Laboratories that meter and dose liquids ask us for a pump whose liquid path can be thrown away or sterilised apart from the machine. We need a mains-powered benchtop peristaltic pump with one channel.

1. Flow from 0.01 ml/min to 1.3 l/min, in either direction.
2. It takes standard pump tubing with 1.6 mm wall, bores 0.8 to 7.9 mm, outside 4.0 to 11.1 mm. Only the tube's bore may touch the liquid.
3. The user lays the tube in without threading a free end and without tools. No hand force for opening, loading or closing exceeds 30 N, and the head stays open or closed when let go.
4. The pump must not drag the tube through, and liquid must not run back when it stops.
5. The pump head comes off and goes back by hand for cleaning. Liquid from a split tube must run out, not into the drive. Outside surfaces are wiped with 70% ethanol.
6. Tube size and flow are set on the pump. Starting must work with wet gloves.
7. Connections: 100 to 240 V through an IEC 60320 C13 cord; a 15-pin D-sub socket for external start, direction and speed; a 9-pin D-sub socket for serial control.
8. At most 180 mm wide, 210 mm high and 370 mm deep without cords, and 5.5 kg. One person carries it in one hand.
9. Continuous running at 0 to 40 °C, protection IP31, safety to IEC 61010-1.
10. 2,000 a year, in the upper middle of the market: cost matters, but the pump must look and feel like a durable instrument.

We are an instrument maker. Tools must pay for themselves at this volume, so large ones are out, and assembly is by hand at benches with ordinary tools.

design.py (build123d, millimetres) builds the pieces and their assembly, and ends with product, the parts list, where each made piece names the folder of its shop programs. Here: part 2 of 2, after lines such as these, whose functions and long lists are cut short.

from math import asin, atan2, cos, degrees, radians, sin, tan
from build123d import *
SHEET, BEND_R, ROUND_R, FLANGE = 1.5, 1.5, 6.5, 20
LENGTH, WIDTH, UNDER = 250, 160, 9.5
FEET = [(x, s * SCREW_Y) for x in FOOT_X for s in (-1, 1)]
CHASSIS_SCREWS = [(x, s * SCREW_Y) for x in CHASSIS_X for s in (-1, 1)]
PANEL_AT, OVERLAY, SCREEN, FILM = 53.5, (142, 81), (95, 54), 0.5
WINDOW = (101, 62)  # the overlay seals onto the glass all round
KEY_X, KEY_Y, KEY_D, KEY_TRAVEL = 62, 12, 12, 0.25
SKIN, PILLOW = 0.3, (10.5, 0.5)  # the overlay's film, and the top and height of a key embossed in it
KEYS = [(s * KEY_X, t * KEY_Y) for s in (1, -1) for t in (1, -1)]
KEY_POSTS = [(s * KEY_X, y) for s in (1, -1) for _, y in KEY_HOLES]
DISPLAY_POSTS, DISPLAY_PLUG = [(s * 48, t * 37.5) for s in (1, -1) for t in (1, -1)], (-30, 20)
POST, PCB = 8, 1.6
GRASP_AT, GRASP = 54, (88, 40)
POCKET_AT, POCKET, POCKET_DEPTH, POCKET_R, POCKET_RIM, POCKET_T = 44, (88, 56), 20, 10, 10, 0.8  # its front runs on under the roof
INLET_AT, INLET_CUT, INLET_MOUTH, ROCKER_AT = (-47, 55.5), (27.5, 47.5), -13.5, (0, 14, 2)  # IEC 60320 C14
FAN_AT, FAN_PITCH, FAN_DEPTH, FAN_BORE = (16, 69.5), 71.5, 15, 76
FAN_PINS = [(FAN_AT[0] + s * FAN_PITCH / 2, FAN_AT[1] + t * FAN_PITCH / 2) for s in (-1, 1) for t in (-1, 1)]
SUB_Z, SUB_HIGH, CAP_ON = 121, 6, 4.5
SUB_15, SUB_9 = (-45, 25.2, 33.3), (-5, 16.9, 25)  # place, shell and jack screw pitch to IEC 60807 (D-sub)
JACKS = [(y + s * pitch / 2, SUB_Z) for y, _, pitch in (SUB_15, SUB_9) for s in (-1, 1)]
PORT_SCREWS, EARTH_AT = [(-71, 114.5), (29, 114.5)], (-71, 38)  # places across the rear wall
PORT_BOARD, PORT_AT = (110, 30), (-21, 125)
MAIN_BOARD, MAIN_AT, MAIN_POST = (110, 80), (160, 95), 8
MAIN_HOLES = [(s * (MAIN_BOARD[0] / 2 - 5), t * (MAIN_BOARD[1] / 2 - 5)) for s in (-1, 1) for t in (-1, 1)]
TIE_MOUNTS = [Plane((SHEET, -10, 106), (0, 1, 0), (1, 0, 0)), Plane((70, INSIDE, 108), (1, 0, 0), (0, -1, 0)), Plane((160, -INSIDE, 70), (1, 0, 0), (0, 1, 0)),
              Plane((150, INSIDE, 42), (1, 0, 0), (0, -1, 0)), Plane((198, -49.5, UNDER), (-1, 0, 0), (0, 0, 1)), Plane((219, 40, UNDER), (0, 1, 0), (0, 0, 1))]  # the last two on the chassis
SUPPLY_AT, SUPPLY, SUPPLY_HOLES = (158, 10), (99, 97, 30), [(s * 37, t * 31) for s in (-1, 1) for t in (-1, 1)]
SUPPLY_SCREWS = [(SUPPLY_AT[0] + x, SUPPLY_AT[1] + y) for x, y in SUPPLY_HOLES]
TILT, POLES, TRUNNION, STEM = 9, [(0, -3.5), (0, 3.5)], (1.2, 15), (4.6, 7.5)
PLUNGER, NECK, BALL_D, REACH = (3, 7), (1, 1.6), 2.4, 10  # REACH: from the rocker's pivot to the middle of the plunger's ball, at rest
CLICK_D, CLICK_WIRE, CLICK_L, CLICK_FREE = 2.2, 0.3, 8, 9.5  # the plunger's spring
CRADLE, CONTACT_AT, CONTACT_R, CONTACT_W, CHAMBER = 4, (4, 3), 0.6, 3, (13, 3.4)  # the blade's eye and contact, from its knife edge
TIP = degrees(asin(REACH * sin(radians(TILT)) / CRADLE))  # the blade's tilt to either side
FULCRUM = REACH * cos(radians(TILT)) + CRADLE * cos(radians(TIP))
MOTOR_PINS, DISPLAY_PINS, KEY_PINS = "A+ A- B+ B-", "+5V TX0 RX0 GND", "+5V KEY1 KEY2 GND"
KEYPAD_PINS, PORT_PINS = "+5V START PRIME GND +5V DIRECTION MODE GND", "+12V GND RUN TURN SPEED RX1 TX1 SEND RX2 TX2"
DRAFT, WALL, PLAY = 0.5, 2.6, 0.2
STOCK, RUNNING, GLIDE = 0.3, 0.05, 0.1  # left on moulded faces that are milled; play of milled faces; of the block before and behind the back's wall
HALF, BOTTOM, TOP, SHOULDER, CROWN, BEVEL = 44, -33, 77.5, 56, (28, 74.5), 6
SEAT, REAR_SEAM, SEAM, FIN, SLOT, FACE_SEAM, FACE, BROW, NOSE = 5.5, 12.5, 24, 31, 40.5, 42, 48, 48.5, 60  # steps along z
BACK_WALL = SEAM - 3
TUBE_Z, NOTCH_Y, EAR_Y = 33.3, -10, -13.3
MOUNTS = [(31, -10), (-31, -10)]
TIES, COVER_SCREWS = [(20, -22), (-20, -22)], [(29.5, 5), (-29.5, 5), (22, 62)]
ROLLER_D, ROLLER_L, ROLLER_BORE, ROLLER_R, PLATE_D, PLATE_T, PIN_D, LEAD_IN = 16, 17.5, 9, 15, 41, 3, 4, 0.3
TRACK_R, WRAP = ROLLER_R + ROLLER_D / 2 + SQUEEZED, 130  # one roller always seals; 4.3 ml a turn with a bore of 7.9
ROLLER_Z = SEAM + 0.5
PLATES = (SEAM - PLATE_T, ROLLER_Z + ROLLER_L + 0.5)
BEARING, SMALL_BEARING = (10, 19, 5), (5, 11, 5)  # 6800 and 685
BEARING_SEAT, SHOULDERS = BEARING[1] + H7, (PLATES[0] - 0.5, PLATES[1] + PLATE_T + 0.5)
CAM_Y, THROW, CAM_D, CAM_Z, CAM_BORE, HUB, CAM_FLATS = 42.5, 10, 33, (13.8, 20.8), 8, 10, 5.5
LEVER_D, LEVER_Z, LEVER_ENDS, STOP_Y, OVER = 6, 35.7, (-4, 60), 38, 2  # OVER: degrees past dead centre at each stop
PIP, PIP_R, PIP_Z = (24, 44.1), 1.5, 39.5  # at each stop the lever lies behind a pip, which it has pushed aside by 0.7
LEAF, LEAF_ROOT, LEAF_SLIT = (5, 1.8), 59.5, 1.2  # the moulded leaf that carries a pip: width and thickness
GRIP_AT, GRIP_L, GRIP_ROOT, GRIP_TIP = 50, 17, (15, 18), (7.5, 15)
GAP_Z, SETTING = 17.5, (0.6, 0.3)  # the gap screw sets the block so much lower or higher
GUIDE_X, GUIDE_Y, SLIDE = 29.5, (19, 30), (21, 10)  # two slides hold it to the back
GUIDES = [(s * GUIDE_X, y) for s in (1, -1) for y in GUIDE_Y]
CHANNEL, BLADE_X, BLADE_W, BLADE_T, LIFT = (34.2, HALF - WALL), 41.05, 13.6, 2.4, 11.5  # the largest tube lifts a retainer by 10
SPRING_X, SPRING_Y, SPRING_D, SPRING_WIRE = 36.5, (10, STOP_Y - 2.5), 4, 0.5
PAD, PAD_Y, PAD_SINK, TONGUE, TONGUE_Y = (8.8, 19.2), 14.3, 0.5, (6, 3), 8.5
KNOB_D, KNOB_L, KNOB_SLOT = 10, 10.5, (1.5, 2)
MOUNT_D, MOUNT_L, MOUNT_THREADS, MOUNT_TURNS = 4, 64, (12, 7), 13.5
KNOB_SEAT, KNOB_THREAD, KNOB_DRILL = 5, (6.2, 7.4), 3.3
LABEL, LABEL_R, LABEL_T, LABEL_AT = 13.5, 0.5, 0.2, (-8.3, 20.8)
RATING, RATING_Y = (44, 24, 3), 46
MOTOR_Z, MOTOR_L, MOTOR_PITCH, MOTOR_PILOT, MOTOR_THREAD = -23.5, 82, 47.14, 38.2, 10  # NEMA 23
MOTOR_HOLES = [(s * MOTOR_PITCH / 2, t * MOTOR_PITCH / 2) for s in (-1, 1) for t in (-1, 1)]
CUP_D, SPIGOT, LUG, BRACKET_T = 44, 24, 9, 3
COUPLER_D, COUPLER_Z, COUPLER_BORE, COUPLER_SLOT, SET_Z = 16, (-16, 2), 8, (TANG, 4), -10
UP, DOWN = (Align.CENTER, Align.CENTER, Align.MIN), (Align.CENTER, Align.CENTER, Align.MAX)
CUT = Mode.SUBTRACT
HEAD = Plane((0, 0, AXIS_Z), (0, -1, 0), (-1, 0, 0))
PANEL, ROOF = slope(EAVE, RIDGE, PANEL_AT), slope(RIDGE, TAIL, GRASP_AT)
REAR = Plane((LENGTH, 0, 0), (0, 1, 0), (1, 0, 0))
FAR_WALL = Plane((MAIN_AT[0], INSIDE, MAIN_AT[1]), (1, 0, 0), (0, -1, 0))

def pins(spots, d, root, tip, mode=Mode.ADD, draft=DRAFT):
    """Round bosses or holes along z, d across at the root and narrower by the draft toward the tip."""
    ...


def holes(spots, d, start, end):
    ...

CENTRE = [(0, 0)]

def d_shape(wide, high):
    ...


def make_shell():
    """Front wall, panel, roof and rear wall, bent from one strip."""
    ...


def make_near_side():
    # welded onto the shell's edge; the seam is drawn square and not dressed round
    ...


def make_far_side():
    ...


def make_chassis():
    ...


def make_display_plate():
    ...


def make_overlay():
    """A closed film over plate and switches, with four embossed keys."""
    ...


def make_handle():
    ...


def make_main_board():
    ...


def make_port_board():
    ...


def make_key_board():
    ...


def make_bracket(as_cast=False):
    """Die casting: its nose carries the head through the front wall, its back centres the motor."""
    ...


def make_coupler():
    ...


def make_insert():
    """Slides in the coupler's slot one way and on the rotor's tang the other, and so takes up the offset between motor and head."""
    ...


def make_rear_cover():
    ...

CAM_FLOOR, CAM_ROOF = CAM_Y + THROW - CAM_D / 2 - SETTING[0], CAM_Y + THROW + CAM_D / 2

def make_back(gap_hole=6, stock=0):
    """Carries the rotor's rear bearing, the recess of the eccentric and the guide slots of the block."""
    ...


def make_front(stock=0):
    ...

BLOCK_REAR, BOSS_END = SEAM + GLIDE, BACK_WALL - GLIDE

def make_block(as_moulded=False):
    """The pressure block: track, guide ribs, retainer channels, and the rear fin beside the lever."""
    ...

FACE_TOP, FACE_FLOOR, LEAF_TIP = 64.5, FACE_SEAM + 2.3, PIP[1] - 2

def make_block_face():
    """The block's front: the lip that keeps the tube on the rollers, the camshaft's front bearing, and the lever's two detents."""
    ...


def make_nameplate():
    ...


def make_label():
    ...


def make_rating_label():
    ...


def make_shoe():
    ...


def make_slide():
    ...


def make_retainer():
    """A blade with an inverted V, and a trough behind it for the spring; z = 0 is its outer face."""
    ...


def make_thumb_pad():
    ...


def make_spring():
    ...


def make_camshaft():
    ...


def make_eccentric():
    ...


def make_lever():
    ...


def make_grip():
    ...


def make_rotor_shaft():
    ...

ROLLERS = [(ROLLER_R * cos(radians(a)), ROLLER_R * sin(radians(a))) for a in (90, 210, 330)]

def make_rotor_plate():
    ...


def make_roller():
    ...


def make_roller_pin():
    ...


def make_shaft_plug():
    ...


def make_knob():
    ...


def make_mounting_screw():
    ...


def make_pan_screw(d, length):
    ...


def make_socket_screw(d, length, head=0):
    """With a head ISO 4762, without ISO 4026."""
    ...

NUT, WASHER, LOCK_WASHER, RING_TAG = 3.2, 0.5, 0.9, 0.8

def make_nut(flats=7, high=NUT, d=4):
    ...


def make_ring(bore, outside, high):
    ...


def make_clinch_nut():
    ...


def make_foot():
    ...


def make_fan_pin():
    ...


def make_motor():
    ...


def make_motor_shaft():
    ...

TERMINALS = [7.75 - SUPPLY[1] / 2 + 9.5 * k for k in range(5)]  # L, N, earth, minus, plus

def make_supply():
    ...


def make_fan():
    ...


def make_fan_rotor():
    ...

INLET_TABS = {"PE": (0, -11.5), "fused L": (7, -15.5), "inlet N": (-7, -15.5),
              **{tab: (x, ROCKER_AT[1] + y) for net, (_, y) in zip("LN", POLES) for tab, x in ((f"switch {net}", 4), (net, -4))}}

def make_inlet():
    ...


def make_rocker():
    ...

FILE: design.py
def make_plunger():
    """A cup for the spring, with a ball at the origin."""
    with BuildPart() as plunger:
        Sphere(BALL_D / 2)
        pins(CENTRE, NECK[0], 0, NECK[1], draft=0)
        pins(CENTRE, PLUNGER[0], NECK[1], PLUNGER[1], draft=0)
        holes(CENTRE, CLICK_D + GLIDE, PLUNGER[1], REACH - CLICK_L)
    return plunger.part


def make_contact_blade():
    """Rocks on its knife edge at the origin; the plunger's ball turns in the open eye on top."""
    x, z = CONTACT_AT
    with BuildPart() as blade:
        with BuildSketch(Plane.XZ):
            Polygon((0, 0), (0.6, 2), (1.6, z - 0.3), (x, z - 0.3), (x, z + 0.3), (1.9, z + 0.3), (1.6, CRADLE + BALL_D / 4), (0, CRADLE + BALL_D / 4), align=None)
            with Locations(CONTACT_AT):
                Circle(CONTACT_R)
            mirror(about=Plane.YZ)
            with Locations((0, CRADLE)):
                Circle((BALL_D + RUNNING) / 2, mode=CUT)
        extrude(amount=CONTACT_W / 2, both=True)
    return blade.part


def make_display():
    """z = 0 is the front of its board."""
    with BuildPart() as display:
        Box(105, 82, PCB, align=DOWN)
        Box(105, 67, POST - SHEET - 0.5, align=UP)
        Box(WINDOW[0] - 0.6, WINDOW[1] - 0.6, POST - 0.05, align=UP)
        with Locations((*DISPLAY_PLUG, -PCB)):
            Box(12.4, 5.8, 7, align=DOWN)  # JST XH socket
        holes(DISPLAY_POSTS, 3.2, 0, -PCB)
    return display.part


def make_switch():
    with BuildPart() as switch:
        Box(6, 6, 3.5, align=UP)
        holes(CENTRE, 3.7, 3.5, 2.2)
    return switch.part


def make_switch_button():
    with BuildPart() as button:
        pins(CENTRE, 3.5, 2.7, POST + PILLOW[1], draft=0)
    return button.part


def make_socket(ways, wide, pitch):
    """A D-sub socket; z = 0 is the face of its flange."""
    with BuildPart() as socket:
        Box(pitch + 5.8, 12.5, SUB_HIGH, align=DOWN)
        extrude(d_shape(wide, 8.3), 6)
        holes([(2.77 * (k - (ways - 1) / 2) / 2, -1.42 if k % 2 else 1.42) for k in range(ways)], 1.1, 6, 1)
        holes([(s * pitch / 2, 0) for s in (-1, 1)], 2.85, 0, -SUB_HIGH)
    return socket.part


def make_dust_cap(wide):
    with BuildPart() as cap:
        extrude(d_shape(wide + 1.8, 10), 6.3)
        fillet(cap.edges().group_by(Axis.Z)[-1], 0.6)
        extrude(d_shape(wide - 0.05, 8.25), CAP_ON, mode=CUT)
    return cap.part


def make_tie_mount():
    with BuildPart() as mount:
        Box(19, 19, 1.5, align=UP)
        Box(8, 8, 4.5, align=UP)
        with Locations((0, 0, 1.5)):
            Box(4, 8, 1.5, align=UP, mode=CUT)
    return mount.part


def make_jack_screw():
    with BuildPart() as jack:
        add(make_nut(4.75, 4.8, 2.85))
        pins(CENTRE, 2.85, 1, -6, draft=0)
    return jack.part


if __name__ == "__main__":
    head, panel, rear, wall = HEAD.location, PANEL.location, REAR.location, FAR_WALL.location
    FLIP = Rot(180, 0, 0)
    cam = head * Pos(0, CAM_Y) * Rot(0, 0, -OVER)
    lever = cam * Pos(0, 0, LEVER_Z) * Rot(0, 90, 0)
    flanks = [head * Pos(0, 0, TUBE_Z) * Rot(0, s * 90, 0) for s in (1, -1)]
    boards = panel * Pos(0, 0, -SHEET - POST)
    switches = [boards * Pos(at) for at in KEYS]
    ports = rear * Pos(0, 0, -SHEET - SUB_HIGH - PCB)
    pivot = rear * Pos(INLET_AT) * Pos(ROCKER_AT)
    rocker = pivot * Rot(0, TILT, 0)
    fan = rear * Pos(*FAN_AT, -SHEET) * FLIP
    earth_stack = [rear * Pos(*EARTH_AT, -SHEET - z) * FLIP for z in (0, LOCK_WASHER + NUT + RING_TAG, 2 * (LOCK_WASHER + NUT + RING_TAG))]  # a nut for the screw, and one for each tag
    base = UNDER - SHEET
    supply_seats = [Pos(x, y, base) * FLIP for x, y in SUPPLY_SCREWS]  # a screw may enter the supply by 2
    motor_seats = [head * Pos(x, y, MOTOR_Z - 5) * FLIP for x, y in MOTOR_HOLES]
    small_seats = [head * Pos(x, y, z) for x, y in ROLLERS for z in (ROLLER_Z, ROLLER_Z + ROLLER_L - SMALL_BEARING[2])]
    main_seats = [head * Pos(0, 0, z) for z in (SHOULDERS[0] - BEARING[2], SHOULDERS[1])]
    m4, m3, nut = make_pan_screw(4, 8), make_pan_screw(3, 6), make_nut()
    short_tapper, long_tapper = make_pan_screw(2.9, 9.5), make_pan_screw(2.9, 13)

    def copies(piece, places):
        return [place * piece for place in places]

    assembly = Compound(children=[
        Location() * make_shell(),  # Shell-1
        Location() * make_near_side(),  # Near side-1
        Location() * make_far_side(),  # Far side-1
        Pos(0, 0, base) * make_chassis(),  # Chassis-1
        ROOF.location * Pos(0, POCKET_AT - GRASP_AT, -SHEET) * make_handle(),  # Handle-1
        panel * Pos(0, 0, -2 * SHEET) * make_display_plate(),  # Display plate-1
        panel * Pos(0, 0, -SHEET) * make_overlay(),  # Overlay-1
        *copies(make_clinch_nut(), [Pos(x, y, UNDER + SHEET) for x, y in FEET + CHASSIS_SCREWS]),  # Clinch nut
        *copies(make_foot(), [Pos(x, y, base) for x, y in FEET]),  # Foot
        *copies(m4, [Pos(x, y, base - 2.8) * FLIP for x, y in FEET]),  # Foot screw
        *copies(make_pan_screw(4, 6), [Pos(x, y, base) * FLIP for x, y in CHASSIS_SCREWS]),  # Chassis screw
        Pos(*SUPPLY_AT, UNDER) * make_supply(),  # Power supply-1
        *copies(make_ring(3.2, 7, WASHER), supply_seats),  # Supply washer
        *copies(make_pan_screw(3, 4), [seat * Pos(0, 0, WASHER) for seat in supply_seats]),  # Supply screw
        *copies(make_ring(3, 4.2, POST), [boards * Pos(at) * Pos(0, 0, POST) * FLIP for at in DISPLAY_POSTS + KEY_POSTS]),  # Standoff
        boards * make_display(),  # Display-1
        *copies(make_key_board(), [boards * Pos(s * KEY_X, 0, -PCB) for s in (1, -1)]),  # Key board
        *copies(m3, [boards * Pos(x, y, -PCB) * FLIP for x, y in DISPLAY_POSTS + KEY_POSTS]),  # Panel screw
        *copies(make_switch(), switches),  # Key switch
        *copies(make_switch_button(), switches),  # Key switch button
        *copies(make_ring(3, 6, MAIN_POST), [wall * Pos(at) for at in MAIN_HOLES]),  # Weld stud
        wall * Pos(0, 0, MAIN_POST) * make_main_board(),  # Main board-1
        *copies(m3, [wall * Pos(x, y, MAIN_POST + PCB) for x, y in MAIN_HOLES]),  # Board screw
        ports * Pos(PORT_AT) * make_port_board(),  # Port board-1
        rear * Pos(SUB_15[0], SUB_Z, -SHEET) * make_socket(15, *SUB_15[1:]),  # Control socket-1
        rear * Pos(SUB_9[0], SUB_Z, -SHEET) * make_socket(9, *SUB_9[1:]),  # Serial socket-1
        rear * Pos(SUB_15[0], SUB_Z) * make_dust_cap(SUB_15[1]),  # Control dust cap-1
        rear * Pos(SUB_9[0], SUB_Z) * make_dust_cap(SUB_9[1]),  # Serial dust cap-1
        *copies(make_jack_screw(), [rear * Pos(at) for at in JACKS]),  # Jack screw
        *copies(make_ring(4.3, 8, SUB_HIGH), [ports * Pos(y, z, PCB) for y, z in PORT_SCREWS]),  # Spacer
        *copies(make_pan_screw(4, 14), [rear * Pos(at) for at in PORT_SCREWS]),  # Port screw
        *copies(nut, [ports * Pos(at) * FLIP for at in PORT_SCREWS]),  # Port nut
        rear * Pos(EARTH_AT) * make_pan_screw(4, 20),  # Earth screw-1
        *copies(make_ring(4.1, 7.6, LOCK_WASHER), earth_stack + motor_seats),  # Lock washer
        *copies(nut, [seat * Pos(0, 0, LOCK_WASHER) for seat in earth_stack]),  # Earth nut
        rear * Pos(INLET_AT) * make_inlet(),  # Mains inlet-1
        rocker * make_rocker(),  # Mains rocker-1
        *copies(make_plunger(), [rocker * Pos(x, y, -REACH) for x, y in POLES]),  # Rocker plunger
        *copies(make_ring(CLICK_D - 2 * CLICK_WIRE, CLICK_D, CLICK_L), [rocker * Pos(x, y, -CLICK_L) for x, y in POLES]),  # Rocker spring
        *copies(make_contact_blade(), [pivot * Pos(x, y, -FULCRUM) * Rot(0, -TIP, 0) for x, y in POLES]),  # Contact blade
        fan * make_fan(),  # Fan-1
        fan * make_fan_rotor(),  # Fan rotor-1
        *copies(make_fan_pin(), [rear * Pos(at) for at in FAN_PINS]),  # Fan pin
        *copies(make_tie_mount(), [face.location for face in TIE_MOUNTS]),  # Tie mount
        head * make_bracket(),  # Bracket-1
        *copies(m4, [head * Pos(at) for at in MOTOR_HOLES]),  # Bracket screw
        head * Pos(0, 0, MOTOR_Z) * make_motor(),  # Motor-1
        head * Pos(0, 0, MOTOR_Z) * make_motor_shaft(),  # Motor shaft-1
        *copies(make_socket_screw(4, 14, 7), [seat * Pos(0, 0, LOCK_WASHER) for seat in motor_seats]),  # Motor screw
        head * make_coupler(),  # Coupler-1
        head * make_insert(),  # Coupler insert-1
        head * Pos(0, 8.5, SET_Z) * Rot(-90, 0, 0) * make_socket_screw(4, 5),  # Set screw-1
        head * make_rear_cover(),  # Rear cover-1
        head * make_back(),  # Head back-1
        head * make_front(),  # Head front-1
        *copies(long_tapper, [head * Pos(x, y, REAR_SEAM - 3.5) * FLIP for x, y in COVER_SCREWS]),  # Cover screw
        *copies(long_tapper, [head * Pos(x, y, SEAM + 2) for x, y in TIES]),  # Front screw
        head * Pos(0, CAM_ROOF, (REAR_SEAM + BACK_WALL) / 2) * Rot(-90, 0, 0) * make_shoe(),  # Cam shoe-1
        head * Pos(0, CAM_ROOF + SHEET + 6, GAP_Z) * Rot(-90, 0, 0) * make_socket_screw(6, 6),  # Gap screw-1
        head * Pos(0, RATING_Y, SEAT) * FLIP * make_rating_label(),  # Rating label-1
        head * Pos(0, 0, NOSE) * make_shaft_plug(),  # Shaft plug-1
        head * Pos(HALF - (LABEL_AT[1] - REAR_SEAM) * tan(radians(DRAFT)), *LABEL_AT) * Rot(0, 90 - DRAFT, 0) * make_label(),  # Warning label-1
        *copies(make_mounting_screw(), [head * Pos(x, y, NOSE) for x, y in MOUNTS]),  # Mounting screw
        *copies(make_knob(), [head * Pos(x, y, NOSE) for x, y in MOUNTS]),  # Knob
        head * make_rotor_shaft(),  # Rotor shaft-1
        *copies(make_rotor_plate(), [head * Pos(0, 0, PLATES[0]), head * Pos(0, 0, PLATES[1] + PLATE_T) * Rot(0, 180, 0)]),  # Rotor plate
        *copies(make_roller_pin(), [head * Pos(x, y, ROLLER_Z + ROLLER_L / 2) for x, y in ROLLERS]),  # Roller pin
        *copies(make_roller(), [head * Pos(x, y, ROLLER_Z) for x, y in ROLLERS]),  # Roller
        *copies(make_ring(5, 6.9, 5), small_seats),  # Roller bearing inner
        *copies(make_ring(7.3, 11, 5), small_seats),  # Roller bearing outer
        *copies(make_ring(10, 12.9, 5), main_seats),  # Rotor bearing inner
        *copies(make_ring(13.4, 19, 5), main_seats),  # Rotor bearing outer
        head * make_block(),  # Pressure block-1
        head * make_block_face(),  # Block face-1
        head * Pos(0, 0, FACE - FILM) * make_nameplate(),  # Nameplate-1
        *copies(short_tapper, [head * Pos(x, y, FACE_FLOOR) for x, y in GUIDES]),  # Face screw
        *copies(make_slide(), [head * Pos(s * GUIDE_X, sum(GUIDE_Y) / 2, BOSS_END - SHEET) for s in (1, -1)]),  # Slide
        *copies(short_tapper, [head * Pos(x, y, BOSS_END - SHEET) * FLIP for x, y in GUIDES]),  # Slide screw
        *copies(make_retainer(), [at * Pos(0, 0, BLADE_X) for at in flanks]),  # Retainer
        *copies(make_thumb_pad(), [at * Pos(0, PAD_Y, HALF - PAD_SINK + 0.1) for at in flanks]),  # Thumb pad
        *copies(make_spring(), [at * Pos(0, SPRING_Y[0], SPRING_X) * Rot(-90, 0, 0) for at in flanks]),  # Retainer spring
        cam * make_camshaft(),  # Camshaft-1
        cam * make_eccentric(),  # Eccentric-1
        cam * Pos(0, 0, CAM_Z[0]) * FLIP * make_pan_screw(3, 8),  # Cam screw-1
        lever * make_lever(),  # Lever-1
        lever * Pos(0, 0, GRIP_AT) * make_grip(),  # Grip-1
    ])

    def made(material, finish, **more):
        return {"material": material, "finish": finish, **more}

    STEEL, BRIGHT, PPS = made("stainless steel 304", "brushed stainless steel"), made("stainless steel 303", "stainless steel"), made("PPS-GF40", "black plastic")
    MADE = {
        "Shell": STEEL, "Near side": STEEL, "Far side": STEEL, "Chassis": STEEL, "Handle": STEEL, "Display plate": STEEL, "Slide": STEEL, "Cam shoe": STEEL, "Rotor plate": STEEL,
        "Overlay": made("PET", "#c4c4cc plastic", flexible=True), "Nameplate": made("PC", "black plastic"), "Warning label": made("PET", "#e0d010 plastic"), "Rating label": made("PET", "grey plastic"),
        "Main board": made("FR4", "green"), "Port board": made("FR4", "green"), "Key board": made("FR4", "green"),
        "Bracket": made("aluminium A380", "black paint"), "Coupler": BRIGHT, "Coupler insert": made("acetal (POM)", "black plastic"),
        "Rear cover": PPS, "Head back": PPS, "Head front": PPS, "Pressure block": PPS, "Block face": PPS,
        "Retainer": made("ABS", "black plastic"), "Thumb pad": made("ABS", "black plastic"), "Retainer spring": made("stainless steel 304", "stainless steel"),
        "Camshaft": BRIGHT, "Eccentric": made("PBT-GF30", "white plastic"), "Lever": BRIGHT, "Grip": made("ABS", "#ee3b43 plastic"),
        "Rotor shaft": BRIGHT, "Roller": BRIGHT, "Roller pin": BRIGHT, "Shaft plug": made("TPE", "black rubber"), "Mounting screw": BRIGHT, "Knob": BRIGHT,
    }

    SUBS = {"Control": SUB_15, "Serial": SUB_9}

    def bought(name, material, finish, grams, *threads):
        return {"bought": name, **made(material, finish), "grams": grams,
                "threads": [{"male": male, "d": d, "pitch": pitch, "from": start, "to": end} for male, d, pitch, start, end in threads]}

    def n(name, *numbers):
        return [f"{name}-{k}" for k in numbers]

    def every(name, count):
        return n(name, *range(1, count + 1))

    def put(names, *path):
        """A step of the order; the path leads from the place outward."""
        return {"put": names if isinstance(names, list) else [names], **({"path": [list(Vector(move)) for move in path]} if path else {})}

    def group(name, *steps):
        return {"group": name, "steps": list(steps)}

    def at(place, *point):
        return list((place * Pos(*point)).position)

    # at the driver's 3.5 A the motor holds 2.1 N m, and still gives 1.8 N m at 350 rpm on 24 V
    MOTOR, FAN = "two-phase stepper motor, 57 mm frame x 82, D shaft 8, 2.4 N m, 4 A, 0.65 ohm, 2.4 mH", "axial fan 80 x 80 x 15, 24 V 2 W"
    INLET = f"IEC C14 mains inlet with fuse and two-pole rocker switch, 3 N, 10 A 250 V, snap-in for 1.5 mm; its compression springs: wire {CLICK_WIRE}, free length {CLICK_FREE}, 1.2 N/mm"
    SWITCH = "tactile switch 6 x 6 x 8.5, 1.6 N"
    STANDARD = {
        "Clinch nut": "CLINCH M4", "Standoff": "STANDOFF M3x8", "Foot screw": "ISO7045 M4x8", "Chassis screw": "ISO7045 M4x6", "Bracket screw": "ISO7045 M4x8",
        "Supply screw": "ISO7045 M3x4", "Supply washer": "ISO7089 M3", "Panel screw": "ISO7045 M3x6", "Board screw": "ISO7045 M3x6", "Cam screw": "ISO7045 M3x8", "Port screw": "ISO7045 M4x14",
        "Earth screw": "ISO7045 M4x20", "Port nut": "ISO4032 M4", "Earth nut": "ISO4032 M4", "Motor screw": "ISO4762 M4x14", "Set screw": "ISO4026 M4x5",
        "Gap screw": "ISO4026 M6x6", "Cover screw": "TAPPING 2.9x13", "Front screw": "TAPPING 2.9x13", "Face screw": "TAPPING 2.9x9.5", "Slide screw": "TAPPING 2.9x9.5",
        "Roller bearing inner": "BEARING 685", "Roller bearing outer": "BEARING 685", "Rotor bearing inner": "BEARING 6800", "Rotor bearing outer": "BEARING 6800",
    }
    pieces = {
        **{name: {"folder": name.lower().replace(" ", "_"), **how} for name, how in MADE.items()},
        **{name: {"bought": size, "finish": "blackened steel" if name == "Gap screw" else "stainless steel"} for name, size in STANDARD.items()},
        "Foot": bought("rubber foot 19 x 8, screw hole M4", "rubber", "black rubber", 3),
        "Power supply": bought("enclosed power supply 24 V 75 W, 3.2 A, 99 x 97 x 30", "aluminium", "aluminium", 250, *[(False, 3, 0.5, [x, y, 0], [x, y, 2]) for x, y in SUPPLY_HOLES]),
        "Display": bought("4.3 inch TFT touch display module, serial, 5 V 1.2 W", "glass", "#dcdce4 plastic", 90),
        "Key switch": bought(SWITCH, "pa6", "black plastic", 0.25), "Key switch button": bought(SWITCH, "pom", "grey plastic", 0.06),
        "Weld stud": bought("tapped weld stud ISO 13918 IT 6 x 8, M3, A2", "stainless steel 304", "stainless steel", 1.4, (False, 3, 0.5, [0, 0, MAIN_POST], [0, 0, 1])),
        **{f"{name} socket": bought(f"D-sub {ways} socket, upright, for a board", "steel", "nickel", 8, *[(False, 2.85, 0.635, [s * pitch / 2, 0, 0], [s * pitch / 2, 0, -SUB_HIGH]) for s in (-1, 1)])
           for name, ways, pitch in (("Control", 15, SUB_15[2]), ("Serial", 9, SUB_9[2]))},
        "Control dust cap": bought("dust cap for D-sub 15", "LDPE", "white plastic", 0.8), "Serial dust cap": bought("dust cap for D-sub 9", "LDPE", "white plastic", 0.6),
        "Jack screw": bought("D-sub jack screw 4-40 UNC x 6", "brass", "nickel", 0.9, (True, 2.85, 0.635, [0, 0, 0], [0, 0, -6])),
        "Spacer": bought("round spacer M4 x 6, bore 4.3, outside 8, nylon", "pa6", "white plastic", 0.3),
        "Lock washer": bought("spring lock washer M4, DIN 127 B, 4.1 x 7.6 x 0.9", "spring steel", "zinc steel", 0.2),
        "Tie mount": bought("adhesive cable tie mount 19 x 19, nylon", "pa6", "white plastic", 0.8),
        "Mains inlet": bought(INLET, "pa6", "black plastic", 27), "Mains rocker": bought(INLET, "pc", "black plastic", 1.5),
        "Rocker plunger": bought(INLET, "pa6", "white plastic", 0.03), "Rocker spring": bought(INLET, "spring steel", "steel", 0.04), "Contact blade": bought(INLET, "brass", "silver", 0.25),
        "Fan": bought(FAN, "pbt", "black plastic", 35), "Fan rotor": bought(FAN, "pbt", "black plastic", 25),
        "Fan pin": bought("pull-through rubber fan mount 4.3 x 16.5", "rubber", "black rubber", 0.5),
        "Motor": bought(MOTOR, "laminated steel", "black paint", 1190), "Motor shaft": bought(MOTOR, "stainless steel 303", "ground steel", 10),
    }
    for name, male, spans in (("Mounting screw", True, [([0, 0, MOUNT_THREADS[0] - MOUNT_L], [0, 0, -MOUNT_L]), ([0, 0, KNOB_SEAT - MOUNT_THREADS[1]], [0, 0, KNOB_SEAT])]),
                              ("Knob", False, [([0, 0, 0], [0, 0, KNOB_THREAD[0]])]), ("Bracket", False, [([x, y, SEAT], [x, y, -SHEET - BRACKET_T]) for x, y in MOUNTS])):
        pieces[name]["threads"] = [{"male": male, "d": MOUNT_D, "pitch": 0.7, "from": start, "to": end} for start, end in spans]

    X, Y, Z = Vector(1, 0, 0), Vector(0, 1, 0), Vector(0, 0, 1)
    OUT, FALL, RISE, SWING = PANEL.z_dir, -220 * Z, 2 * THROW, 180 + 2 * OVER
    BUTTONS, PIPS = every("Key switch button", 4), [("near pip", 1), ("far pip", -1)]
    KEY_NAMES, FLANKS = ["start", "prime", "direction", "mode"], [("near retainer", -Y), ("far retainer", Y)]

    def bearing(name, k):
        return [f"{name} bearing inner-{k}", f"{name} bearing outer-{k}"]

    def socket(board, ref):
        return {"board": board, "ref": ref}

    def tie(k):
        return {"tie": f"Tie mount-{k}", "at": at(TIE_MOUNTS[k - 1].location, 0, 0, 6.5), "along": TIE_MOUNTS[k - 1].x_dir}

    def wires(nets, start, end, size, colours, amps):
        """Pin for pin between two ends."""
        return [[net, f"{start}.{k}", f"{end}.{k}", f"{size} {colour}", amps] for k, (net, colour) in enumerate(zip(nets.split(), colours.split()), 1)]

    def forks(*terminals):
        spots = [[SUPPLY_AT[0] + 44, SUPPLY_AT[1] + TERMINALS[k], UNDER + 17] for k in terminals]
        return {"on": "Power supply-1", "by": "fork M3", "at": spots[0], "out": X, "pins": {str(k): spot for k, spot in enumerate(spots, 1)}}

    def spades(*tabs):
        spots = [at(rear * Pos(INLET_AT), *INLET_TABS[tab], -27) for tab in tabs]
        return {"on": "Mains inlet-1", "by": "spade 4.8", "at": spots[0], "out": -X, "pins": {str(k): spot for k, spot in enumerate(spots, 1)}}

    def ring_tag(k):
        return {"on": "Earth screw-1", "by": "ring M4", "at": at(earth_stack[k - 1], 0, 0, LOCK_WASHER + NUT), "out": Z, "row": -X}

    MAIN, RAINBOW = "Main board-1", "red black brown orange yellow green blue violet grey white"
    harnesses = [
        {"name": "Display", "after": "Board screw-4",
         "ends": {"board": socket(MAIN, "J3"), "display": {"on": "Display-1", "by": "JST XH 4", "at": at(boards, *DISPLAY_PLUG, -PCB - 7), "out": -OUT, "row": -Y}},
         "runs": [["display", 90, [100, 33, 126], "board"]], "wires": wires(DISPLAY_PINS, "board", "display", "AWG26", "red yellow green black", 0.25)},
        {"name": "Keys", "after": "Board screw-4",
         "ends": {"board": socket(MAIN, "J4"), "near": socket("Key board-1", "J1"), "far": socket("Key board-2", "J1")},
         "holds": {"front": tie(1), "side": tie(2)},
         "runs": [["near", 110, [50, -55, 112], [15, -35, 106], "front", 130, [14, 45, 106], [40, 70, 108], "side", 60, [92, 55, 111], "board"], ["far", 65, [62, 62, 124], [50, 68, 114], "side"]],
         "wires": [[net if net == other else f"{net}>{other}", f"board.{k + 1}", f"{'near' if k < 4 else 'far'}.{k % 4 + 1}", f"AWG26 {colour}", 0.01]
                   for k, (net, other, colour) in enumerate(zip(KEYPAD_PINS.split(), 2 * KEY_PINS.split(), 2 * ["red", "yellow", "green", "black"]))]},
        {"name": "Ports", "after": "Port nut-2", "ends": {"board": socket(MAIN, "J6"), "ports": socket("Port board-1", "J1")},
         "runs": [["ports", 80, [205, 28, 131], "board"]], "wires": wires(PORT_PINS, "board", "ports", "AWG26", RAINBOW, 0.05)},
        {"name": "Fan", "after": "Fan pin-4", "ends": {"board": socket(MAIN, "J5"), "fan": {"on": "Fan-1", "by": "lead", "at": at(fan, 38.5, -25, FAN_DEPTH), "out": -X, "row": Z}},
         "runs": [["fan", 50, [220, 44, 84], "board"]], "wires": wires("VM FAN-", "board", "fan", "AWG26", "red black", 0.1)},
        {"name": "Motor", "after": "Bracket screw-4", "ends": {"board": socket(MAIN, "J2"), "motor": {"on": "Motor-1", "by": "lead", "at": at(head, -28.2, 0, MOTOR_Z - MOTOR_L + 6), "out": Y, "row": Z}},
         "runs": [["motor", 80, [109, 44, 60], [126, 36, 62], "board"]], "wires": wires(MOTOR_PINS, "board", "motor", "AWG20", "black green red blue", 3.5)},
        {"name": "Earth", "after": "Mains inlet-1", "ends": {"inlet": spades("PE"), "stud": ring_tag(1)},
         "runs": [["stud", 95, [238, -70, 62], [215, -68, 60], [192, -60, 50], "inlet"]], "wires": wires("PE", "inlet", "stud", "0.75 mm2", "green-yellow", 0)},
        *[{"name": f"Link {net}", "after": "Mains inlet-1", "ends": {"inlet": spades(tab), "switch": spades(f"switch {net}")}, "runs": [["inlet", long, "switch"]],
           "wires": wires(net, "inlet", "switch", "0.75 mm2", colour, 0.5)} for net, tab, colour, long in (("L", "fused L", "brown", 55), ("N", "inlet N", "blue", 75))],
        # these two are screwed to the supply and tied on the bench; they are long enough to be plugged in while the chassis lies beside the case
        {"name": "Mains", "after": "Tie mount-6",
         "ends": {"supply": forks(0, 1, 2), "inlet": {**spades("L", "N"), "after": "Earth nut-2"}, "stud": {**ring_tag(2), "after": "Earth nut-2"}},
         "holds": {"floor": tie(5), "side": {**tie(3), "after": "Earth nut-2"}},
         "runs": [{"via": ["supply", 60, [224, -34, 22], [216, -48, 18], "floor", 190, [140, -50, 20], [105, -56, 42], [120, -68, 68], "side"], "cover": "sleeve"},
                  ["side", 62, "inlet"], ["side", 90, [222, -71, 72], "stud"]],
         "wires": [*wires("L N", "inlet", "supply", "0.75 mm2", "brown blue", 0.5), ["PE", "stud.1", "supply.3", "0.75 mm2 green-yellow"]]},
        {"name": "Power", "after": "Tie mount-6", "ends": {"supply": forks(4, 3), "board": {**socket(MAIN, "J1"), "after": "Earth nut-2"}},
         "holds": {"floor": tie(6), "side": {**tie(4), "after": "Earth nut-2"}},
         "runs": [{"via": ["supply", 52, [227, 10, 24], [221, 26, 17], "floor", 190, [208, 64, 20], [150, 66, 18], [112, 68, 30], "side", 95, [180, 60, 47], [194, 36, 52], "board"], "cover": "sleeve"}],
         "wires": wires("+24V GND", "board", "supply", "AWG18", "red black", 3)},
    ]

    GRIP = at(lever, 0, 0, GRIP_AT + GRIP_L / 2)
    spec = {
        "size": [None, WIDTH, 183], "grams": 4700, "volts": 230, "watts": 40, "ip": 31, "range_c": [0, 40], "rpm": 350,
        "mates": [["Bracket-1", "M4"]], "wetted": [], "meets": ["water", "ethanol"],  # only the user's tube is wetted
        "work": [{"drive": "lever", "by": "hand", "out": "block", "travel": RISE, "newtons": 120}],
        # the rotor's 1.3 N m is the peak as a roller enters the tube; over a turn it takes about 0.5 N m, or 18 W at 350 rpm
        "loads": [{"joint": "rotor", "newton_metres": 1.3}, {"joint": "lever", "newtons": 30}, {"on": "Pressure block-1", "newtons": 120, "way": Z, "at": at(head, 0, TRACK_R, TUBE_Z)}],
        "acts": [
            {"act": "lift", "grip": "Shell-1", "at": at(ROOF.location, 0, -GRASP[1] / 2, -SHEET), "by": ["weight"], "curve": [[0, 0], [2, 46], [100, 46]], "source": "worked"},
            {"act": "fasten the head", "joint": "mounting screw", "from": MOUNT_TURNS * 360, "to": 0, "grip": "Knob-1", "at": at(head, *MOUNTS[0], NOSE + KNOB_L / 2), "hold": "Head back-1",
             "by": [["Mounting screw-1", "Bracket-1"], ["Knob-1", "Head front-1"]], "curve": [[MOUNT_TURNS * 360, 5], [60, 8], [30, 100], [0, 300]], "source": "usual, finger-tight"},
            {"act": "open the head", "joint": "lever", "from": 0, "to": SWING, "grip": "Grip-1", "at": GRIP, "hold": "Shell-1",
             "by": [["Eccentric-1", "Cam shoe-1"], ["Lever-1", "Block face-1"], ["Camshaft-1", "Pressure block-1"], "weight"], "curve": [[0, 0.3], [3, 3.3], [6, 1], [9, -1.5], [12, 0.2], [90, 0.25], [172, 0], [175, 3], [178, 1], [181, -1.5], [SWING, 2]], "source": "worked, without a tube"},
            {"act": "lift a tube retainer", "joint": "near retainer", "from": 0, "to": LIFT, "grip": "Thumb pad-1", "at": at(flanks[0], 0, PAD_Y - 2, HALF + 2.5), "hold": "Shell-1",
             "by": ["Retainer spring-1"], "curve": [[0, 2.7], [LIFT, 9.7]], "source": "worked"},
            {"act": "lay the tube in", "mate": "pump tubing 7.9 x 11.1", "at": at(head, 0, ROLLER_R + ROLLER_D / 2, TUBE_Z), "hold": "Shell-1",
             "by": ["the tube's stiffness"], "curve": [[0, 0], [25, 1], [40, 2]], "source": "usual"},
            {"act": "close the head on the tube", "joint": "lever", "from": SWING, "to": 0, "grip": "Grip-1", "at": GRIP, "hold": "Shell-1",
             "by": [["Eccentric-1", "Cam shoe-1"], ["Lever-1", "Block face-1"], ["Camshaft-1", "Pressure block-1"], "back pressure of the squeezed tube"],
             "curve": [[SWING, 0.3], [181, 3.3], [178, 1], [175, -1.5], [172, 0.2], [100, 0], [60, 9], [35, 22], [15, 14], [9, 14], [3, 6], [0, 6]], "source": "22 N from a like head's manual, the course worked"},
            *[{"act": "pull a dust cap off", "joint": f"{name.lower()} cap", "from": 0, "to": 10, "grip": f"{name} dust cap-1", "at": at(rear, y, SUB_Z, 4), "hold": "Shell-1",
               "by": [[f"{name} dust cap-1", f"{name} socket-1"]], "curve": [[0, 4], [3, 2], [CAP_ON, 0], [10, 0]], "source": "usual"} for name, (y, _, _) in SUBS.items()],

            {"act": "plug the cord in", "mate": "IEC 60320 C13 connector", "at": at(rear * Pos(INLET_AT), 0, INLET_MOUTH, 3), "hold": "Shell-1",
             "by": ["the connector's contacts"], "curve": [[0, 0], [4, 10], [8, 30], [16, 25]], "source": "usual"},
            {"act": "switch on", "joint": "rocker", "from": 0, "to": 2 * TILT, "grip": "Mains rocker-1", "at": at(pivot, -7, 0, 4), "hold": "Shell-1",
             "by": [*every("Rocker spring", 2), *[[f"Rocker plunger-{k}", f"Contact blade-{k}"] for k in (1, 2)]],
             "curve": [[0, 3.2], [3, 2.2], [6, 1.1], [TILT, 0.1], [12, -0.8], [15, -1.7], [2 * TILT, -2.5]], "source": "worked"},
            {"act": "key press", "joint": "start", "from": 0, "to": KEY_TRAVEL, "grip": BUTTONS[0], "at": at(switches[0], 0, 0, POST + PILLOW[1]), "hold": "Shell-1",
             "by": ["the bought switch's dome", "the film over it"], "curve": [[0, 0.3], [0.15, 2.8], [0.22, 2.4], [KEY_TRAVEL, 3.5]], "source": "the switch's rating"},
        ],
    }

    product = {
        "name": "Peristaltic pump", "yearly": 2000, "pieces": pieces, "harnesses": harnesses, "spec": spec,
        "bodies": {
            "frame": ["Shell-1"],
            "rotor": ["Motor shaft-1", "Coupler-1", "Coupler insert-1", "Set screw-1", "Rotor shaft-1", *every("Rotor plate", 2), *every("Roller pin", 3), *every("Roller bearing inner", 6), *every("Rotor bearing inner", 2)],
            **{f"roller {k}": [f"Roller-{k}", *n("Roller bearing outer", 2 * k - 1, 2 * k)] for k in (1, 2, 3)},
            "block": ["Pressure block-1", "Block face-1", "Nameplate-1", *every("Face screw", 4), *every("Slide", 2), *every("Slide screw", 4), *every("Retainer spring", 2)],
            "lever": ["Camshaft-1", "Eccentric-1", "Cam screw-1", "Lever-1", "Grip-1"],
            **{name: [f"Retainer-{k}", f"Thumb pad-{k}"] for k, (name, _) in enumerate(FLANKS, 1)},
            **{name: [button] for name, button in zip(KEY_NAMES, BUTTONS)},
            **{f"{name.lower()} cap": [f"{name} dust cap-1"] for name in SUBS},
            "rocker": ["Mains rocker-1", *every("Rocker spring", 2)], "fan": ["Fan rotor-1"],
            **{f"plunger {k}": [f"Rocker plunger-{k}"] for k in (1, 2)}, **{f"blade {k}": [f"Contact blade-{k}"] for k in (1, 2)},
            "mounting screw": ["Mounting screw-1", "Knob-1"],
        },
        "joins": [
            *[[piece, "Shell-1", "weld"] for piece in ("Near side-1", "Far side-1", "Handle-1", "Display plate-1")],  # by laser, which keeps the sheets flat; the outside is dressed and brushed
            *[[stud, "Far side-1", "weld"] for stud in every("Weld stud", 4)],  # capacitor discharge, no mark outside
            *[[f"Clinch nut-{k}", "Near side-1" if k % 2 else "Far side-1", "press"] for k in range(1, 9)],  # these and the standoffs: the hardened kind, for stainless sheet
            *[[post, "Display plate-1", "press"] for post in every("Standoff", 8)],
            ["Overlay-1", "Display plate-1", "glue"], ["Overlay-1", "Display-1", "glue"], ["Nameplate-1", "Block face-1", "glue"], ["Warning label-1", "Head back-1", "glue"],
            ["Rating label-1", "Rear cover-1", "glue"], ["Bracket-1", "Shell-1", "glue"],  # the bracket's flange is bedded in sealant
            *[[f"Key switch-{k}", f"Key board-{(k + 1) // 2}", "solder"] for k in range(1, 5)],
            *[[f"{name} socket-1", "Port board-1", "solder"] for name in SUBS],
            ["Mains inlet-1", "Shell-1", "snap"], *[[mount, side, "glue"] for mount, side in zip(every("Tie mount", 6), ("Shell-1", "Far side-1", "Near side-1", "Far side-1", "Chassis-1", "Chassis-1"))],
            *[[pin, "Shell-1", "snap"] for pin in every("Fan pin", 4)],  # the fan lies between their heads and the wall
            ["Shaft plug-1", "Head front-1", "press"],
            *[[piece, "Rotor shaft-1", "press"] for piece in every("Rotor plate", 2) + every("Rotor bearing inner", 2)],
            *[[pin, plate, "press"] for pin in every("Roller pin", 3) for plate in every("Rotor plate", 2)],
            *[[f"Roller bearing outer-{k}", f"Roller-{(k + 1) // 2}", "press"] for k in range(1, 7)],
            ["Lever-1", "Camshaft-1", "press"], ["Grip-1", "Lever-1", "press"],
            *[[f"Knob-{k}", f"Mounting screw-{k}", "glue"] for k in (1, 2)],  # screwed on with permanent thread lock
            ["Set screw-1", "Coupler-1", "glue"], ["Cam screw-1", "Camshaft-1", "glue"], ["Earth nut-1", "Earth screw-1", "glue"], *[[screw, "Bracket-1", "glue"] for screw in every("Bracket screw", 4)],  # thread lock
            ["Gap screw-1", "Head back-1", "glue"],  # set at the works, with a weak thread lock that a key can turn again; it has no joint
            *[[f"Thumb pad-{k}", f"Retainer-{k}", "glue"] for k in (1, 2)],
        ],
        "joints": [
            {"name": "rotor", "type": "hinge", "on": "frame", "moves": "rotor", "at": at(head, 0, 0, TUBE_Z), "axis": X},
            *[{"name": f"roller {k}", "type": "hinge", "on": "rotor", "moves": f"roller {k}", "at": at(head, x, y, TUBE_Z), "axis": X} for k, (x, y) in enumerate(ROLLERS, 1)],
            {"name": "block", "type": "slide", "on": "frame", "moves": "block", "at": at(cam, 0, 0, SEAM), "axis": Z, "range": [-0.1, RISE + 0.1]},  # as the gap screw is set
            {"name": "lever", "type": "hinge", "on": "block", "moves": "lever", "at": at(cam, 0, 0, LEVER_Z), "axis": -X, "range": [0, SWING], "holds_by": ["Block face-1", "Lever-1"]},
            *[{"name": name, "type": "slide", "on": "block", "moves": name, "at": at(flank, 0, TONGUE_Y, BLADE_X), "axis": Z, "range": [0, LIFT]} for (name, _), flank in zip(FLANKS, flanks)],
            *[{"name": name, "type": "slide", "on": "frame", "moves": name, "at": at(switch, 0, 0, 4), "axis": -OUT, "range": [0, KEY_TRAVEL]} for name, switch in zip(KEY_NAMES, switches)],
            *[{"name": f"{name.lower()} cap", "type": "slide", "on": "frame", "moves": f"{name.lower()} cap", "at": at(rear, y, SUB_Z, 3), "axis": X, "range": [0, 10], "loose": True,
               "holds_by": [f"{name} dust cap-1", f"{name} socket-1"]} for name, (y, _, _) in SUBS.items()],
            {"name": "rocker", "type": "hinge", "on": "frame", "moves": "rocker", "at": at(pivot, 0, 0, 0), "axis": -Z, "range": [0, 2 * TILT]},
            *[{"name": f"plunger {k}", "type": "slide", "on": "rocker", "moves": f"plunger {k}", "at": at(rocker, *pole, -STEM[1]), "axis": Plane(rocker).z_dir, "range": [0, 0.5]}
              for k, pole in enumerate(POLES, 1)],
            *[{"name": f"blade {k}", "type": "hinge", "on": "frame", "moves": f"blade {k}", "at": at(pivot, *pole, -FULCRUM), "axis": Z, "range": [0, 2 * TIP]} for k, pole in enumerate(POLES, 1)],
            {"name": "fan", "type": "hinge", "on": "frame", "moves": "fan", "at": at(fan, 0, 0, 5), "axis": X},
            {"name": "mounting screw", "type": "screw", "on": "frame", "moves": "mounting screw", "at": at(head, *MOUNTS[0], 0), "axis": -X, "pitch": 0.7,
             "range": [0, MOUNT_TURNS * 360], "comes_out": True},
        ],
        "limbs": [{"name": name, "of": "Block face-1", "at": at(head, s * PIP[0], LEAF_ROOT, SLOT + LEAF[1] / 2), "axis": Y, "range": [0, 3],
                   "box": [[s * PIP[0] - LEAF[0] / 2 - 0.5, LEAF_TIP - 0.5, PIP_Z - 2], [s * PIP[0] + LEAF[0] / 2 + 0.5, LEAF_ROOT, FACE_FLOOR]]} for name, s in PIPS],
        "followers": [{"joint": name, "between": [name, "Lever-1"], "toward": -1} for name, _ in PIPS],
        "loops": [{"between": ["frame", "lever"], "type": "slot", "at": at(cam, 0, THROW, GAP_Z), "axis": X, "along": Y},
                  *[{"between": [f"blade {k}", f"plunger {k}"], "at": at(rocker, *pole, -REACH), "axis": Z} for k, pole in enumerate(POLES, 1)]],
        "stops": [*[{"joint": "lever", "at": end, "between": ["Lever-1", "Pressure block-1"]} for end in (0, SWING)],
                  *[{"joint": "rocker", "at": end, "between": ["Contact blade-1", "Mains inlet-1"]} for end in (0, 2 * TILT)],
                  *[{"joint": name, "at": end, "between": [f"Thumb pad-{k}", "Pressure block-1"]} for k, (name, _) in enumerate(FLANKS, 1) for end in (0, LIFT)]],
        "springs": [*[{"copy": f"Retainer spring-{k}", "from": [name, at(flank, 0, SPRING_Y[0], SPRING_X)], "to": ["block", at(flank, 0, SPRING_Y[1], SPRING_X)]}
                      for k, ((name, _), flank) in enumerate(zip(FLANKS, flanks), 1)],
                    *[{"copy": f"Rocker spring-{k}", "from": [f"plunger {k}", at(rocker, *pole, -CLICK_L)], "to": ["rocker", at(rocker, *pole, 0)]} for k, pole in enumerate(POLES, 1)]],
        "order": [
            group("near side", put("Near side-1"), put(n("Clinch nut", 1, 3, 5, 7), 10 * Z)),
            group("far side", put("Far side-1"), put(n("Clinch nut", 2, 4, 6, 8), 10 * Z), put(every("Weld stud", 4), -20 * Y)),
            group("display plate", put("Display plate-1"), put(every("Standoff", 8), 20 * OUT)),
            put("Shell-1"), put("@display plate", -5 * OUT, 180 * Y), put("Handle-1", -5 * Z, FALL), put("@near side", -40 * Y), put("@far side", 40 * Y),
            *[put(mount, 25 * face.z_dir, FALL) for mount, face in zip(every("Tie mount", 4), TIE_MOUNTS)],
            put("Display-1", -30 * OUT, 10 * X, FALL), put(n("Panel screw", 1, 2, 3, 4), -30 * OUT, FALL),
            *[step for k, inward in ((1, Y), (2, -Y)) for step in (
                group(f"keys {k}", put(f"Key board-{k}"), put([f"Key switch{part}-{j}" for j in (2 * k - 1, 2 * k) for part in ("", " button")], 10 * OUT)),
                put(f"@keys {k}", -30 * OUT, 10 * X + 25 * inward, FALL), put(n("Panel screw", 2 * k + 3, 2 * k + 4), -30 * OUT, 25 * inward, FALL))],
            put("Overlay-1", 10 * OUT),
            put("Main board-1", -30 * Y, FALL), put(every("Board screw", 4), -30 * Y, FALL),
            group("ports", put("Port board-1"), put(["Control socket-1", "Serial socket-1"], 10 * X)),
            put(every("Port screw", 2), 20 * X), put(every("Spacer", 2), -40 * X, 20 * Y, FALL), put("@ports", -35 * X, 21 * Y, FALL),
            put(every("Port nut", 2), -30 * X, 20 * Y, FALL), put(every("Jack screw", 4), 15 * X), put(["Control dust cap-1", "Serial dust cap-1"], 15 * X),
            put("Earth screw-1", 20 * X), *[put(name, -30 * X, 20 * Y, FALL) for name in ("Lock washer-1", "Earth nut-1")],
            put(["Mains inlet-1", "Mains rocker-1", *every("Rocker plunger", 2), *every("Rocker spring", 2), *every("Contact blade", 2)], 40 * X),
            put(["Fan-1", "Fan rotor-1"], -30 * X, FALL), put(every("Fan pin", 4), -45 * X, FALL),
            group("drive", put(["Motor-1", "Motor shaft-1"]), put("Coupler-1", -25 * X), put("Set screw-1", 10 * Z), put("Coupler insert-1", -10 * X), put("Bracket-1", -45 * X),
                  put(n("Lock washer", 4, 5, 6, 7), 95 * X), put(every("Motor screw", 4), 95 * X)),
            put("@drive", 35 * X, FALL), put(every("Bracket screw", 4), -15 * X),
            group("chassis", put("Chassis-1"), put("Power supply-1", 10 * Z), put(every("Supply washer", 4), -10 * Z), put(every("Supply screw", 4), -10 * Z),
                  put(n("Tie mount", 5, 6), 10 * Z)),
            *[put(f"{name}-{k}", -40 * X, 20 * Y, FALL) for k in (2, 3) for name in ("Lock washer", "Earth nut")],  # over the inlet's earth tag, then over the supply's
            put("@chassis", -50 * Z), put(every("Chassis screw", 4), -15 * Z), put(every("Foot", 4), -10 * Z), put(every("Foot screw", 4), -20 * Z),
            *[group(f"roller {k}", put(f"Roller-{k}"), put(bearing("Roller", 2 * k - 1), 10 * X), put(f"Roller pin-{k}", -30 * X), put(bearing("Roller", 2 * k), -15 * X)) for k in (1, 2, 3)],
            group("rotor", put("Rotor shaft-1"), put("Rotor plate-1", 25 * X), put(["@roller 1", "@roller 2", "@roller 3"], -40 * X), put("Rotor plate-2", -20 * X),
                  put(bearing("Rotor", 1), 20 * X), put(bearing("Rotor", 2), -15 * X)),
            group("lever", put("Camshaft-1"), put("Lever-1", -20 * Y), put("Grip-1", -15 * Y)),
            group("block", put("Pressure block-1"),
                  *[step for k, (_, side) in enumerate(FLANKS, 1) for step in (put(f"Retainer spring-{k}", -40 * Z), put(f"Retainer-{k}", -40 * Z), put(f"Thumb pad-{k}", 10 * side))],
                  put("@lever", -35 * X), put("Block face-1", -12 * X), put(every("Face screw", 4), -20 * X), put("Nameplate-1", -5 * X)),
            group("head", put("Head back-1"), put("@rotor", -35 * X), put("@block", -50 * X), put(every("Slide", 2), 15 * X), put(every("Slide screw", 4), 20 * X),
                  put("Eccentric-1", 15 * X), put("Cam screw-1", 15 * X), put("Cam shoe-1", 15 * X), put("Gap screw-1", 15 * Z), put("Head front-1", -45 * X), put(every("Front screw", 2), -55 * X),
                  put("Rear cover-1", 15 * X), put(every("Cover screw", 3), 25 * X), put("Shaft plug-1", -10 * X), put("Warning label-1", -5 * Y), put("Rating label-1", 5 * X)),
            put("@head", -20 * X),
            *[step for k in (1, 2) for step in (group(f"screw {k}", put(f"Mounting screw-{k}"), put(f"Knob-{k}", -10 * X)), put(f"@screw {k}", -70 * X))],
        ],
        "show": [{"move": {"lever": SWING}, "seconds": 1.2}, {"move": {"near retainer": LIFT}, "seconds": 0.4}, {"move": {"near retainer": 0}, "seconds": 0.3},
                 {"move": {"rotor": 360}, "seconds": 1.3}, {"move": {"lever": 0}, "seconds": 1.2}, {"move": {"rocker": 2 * TILT}, "seconds": 0.2}, {"move": {"start": KEY_TRAVEL}, "seconds": 0.2},
                 {"move": {"start": 0, "rotor": 1080, "fan": 2160}, "seconds": 1.6, "steady": True}],
    }
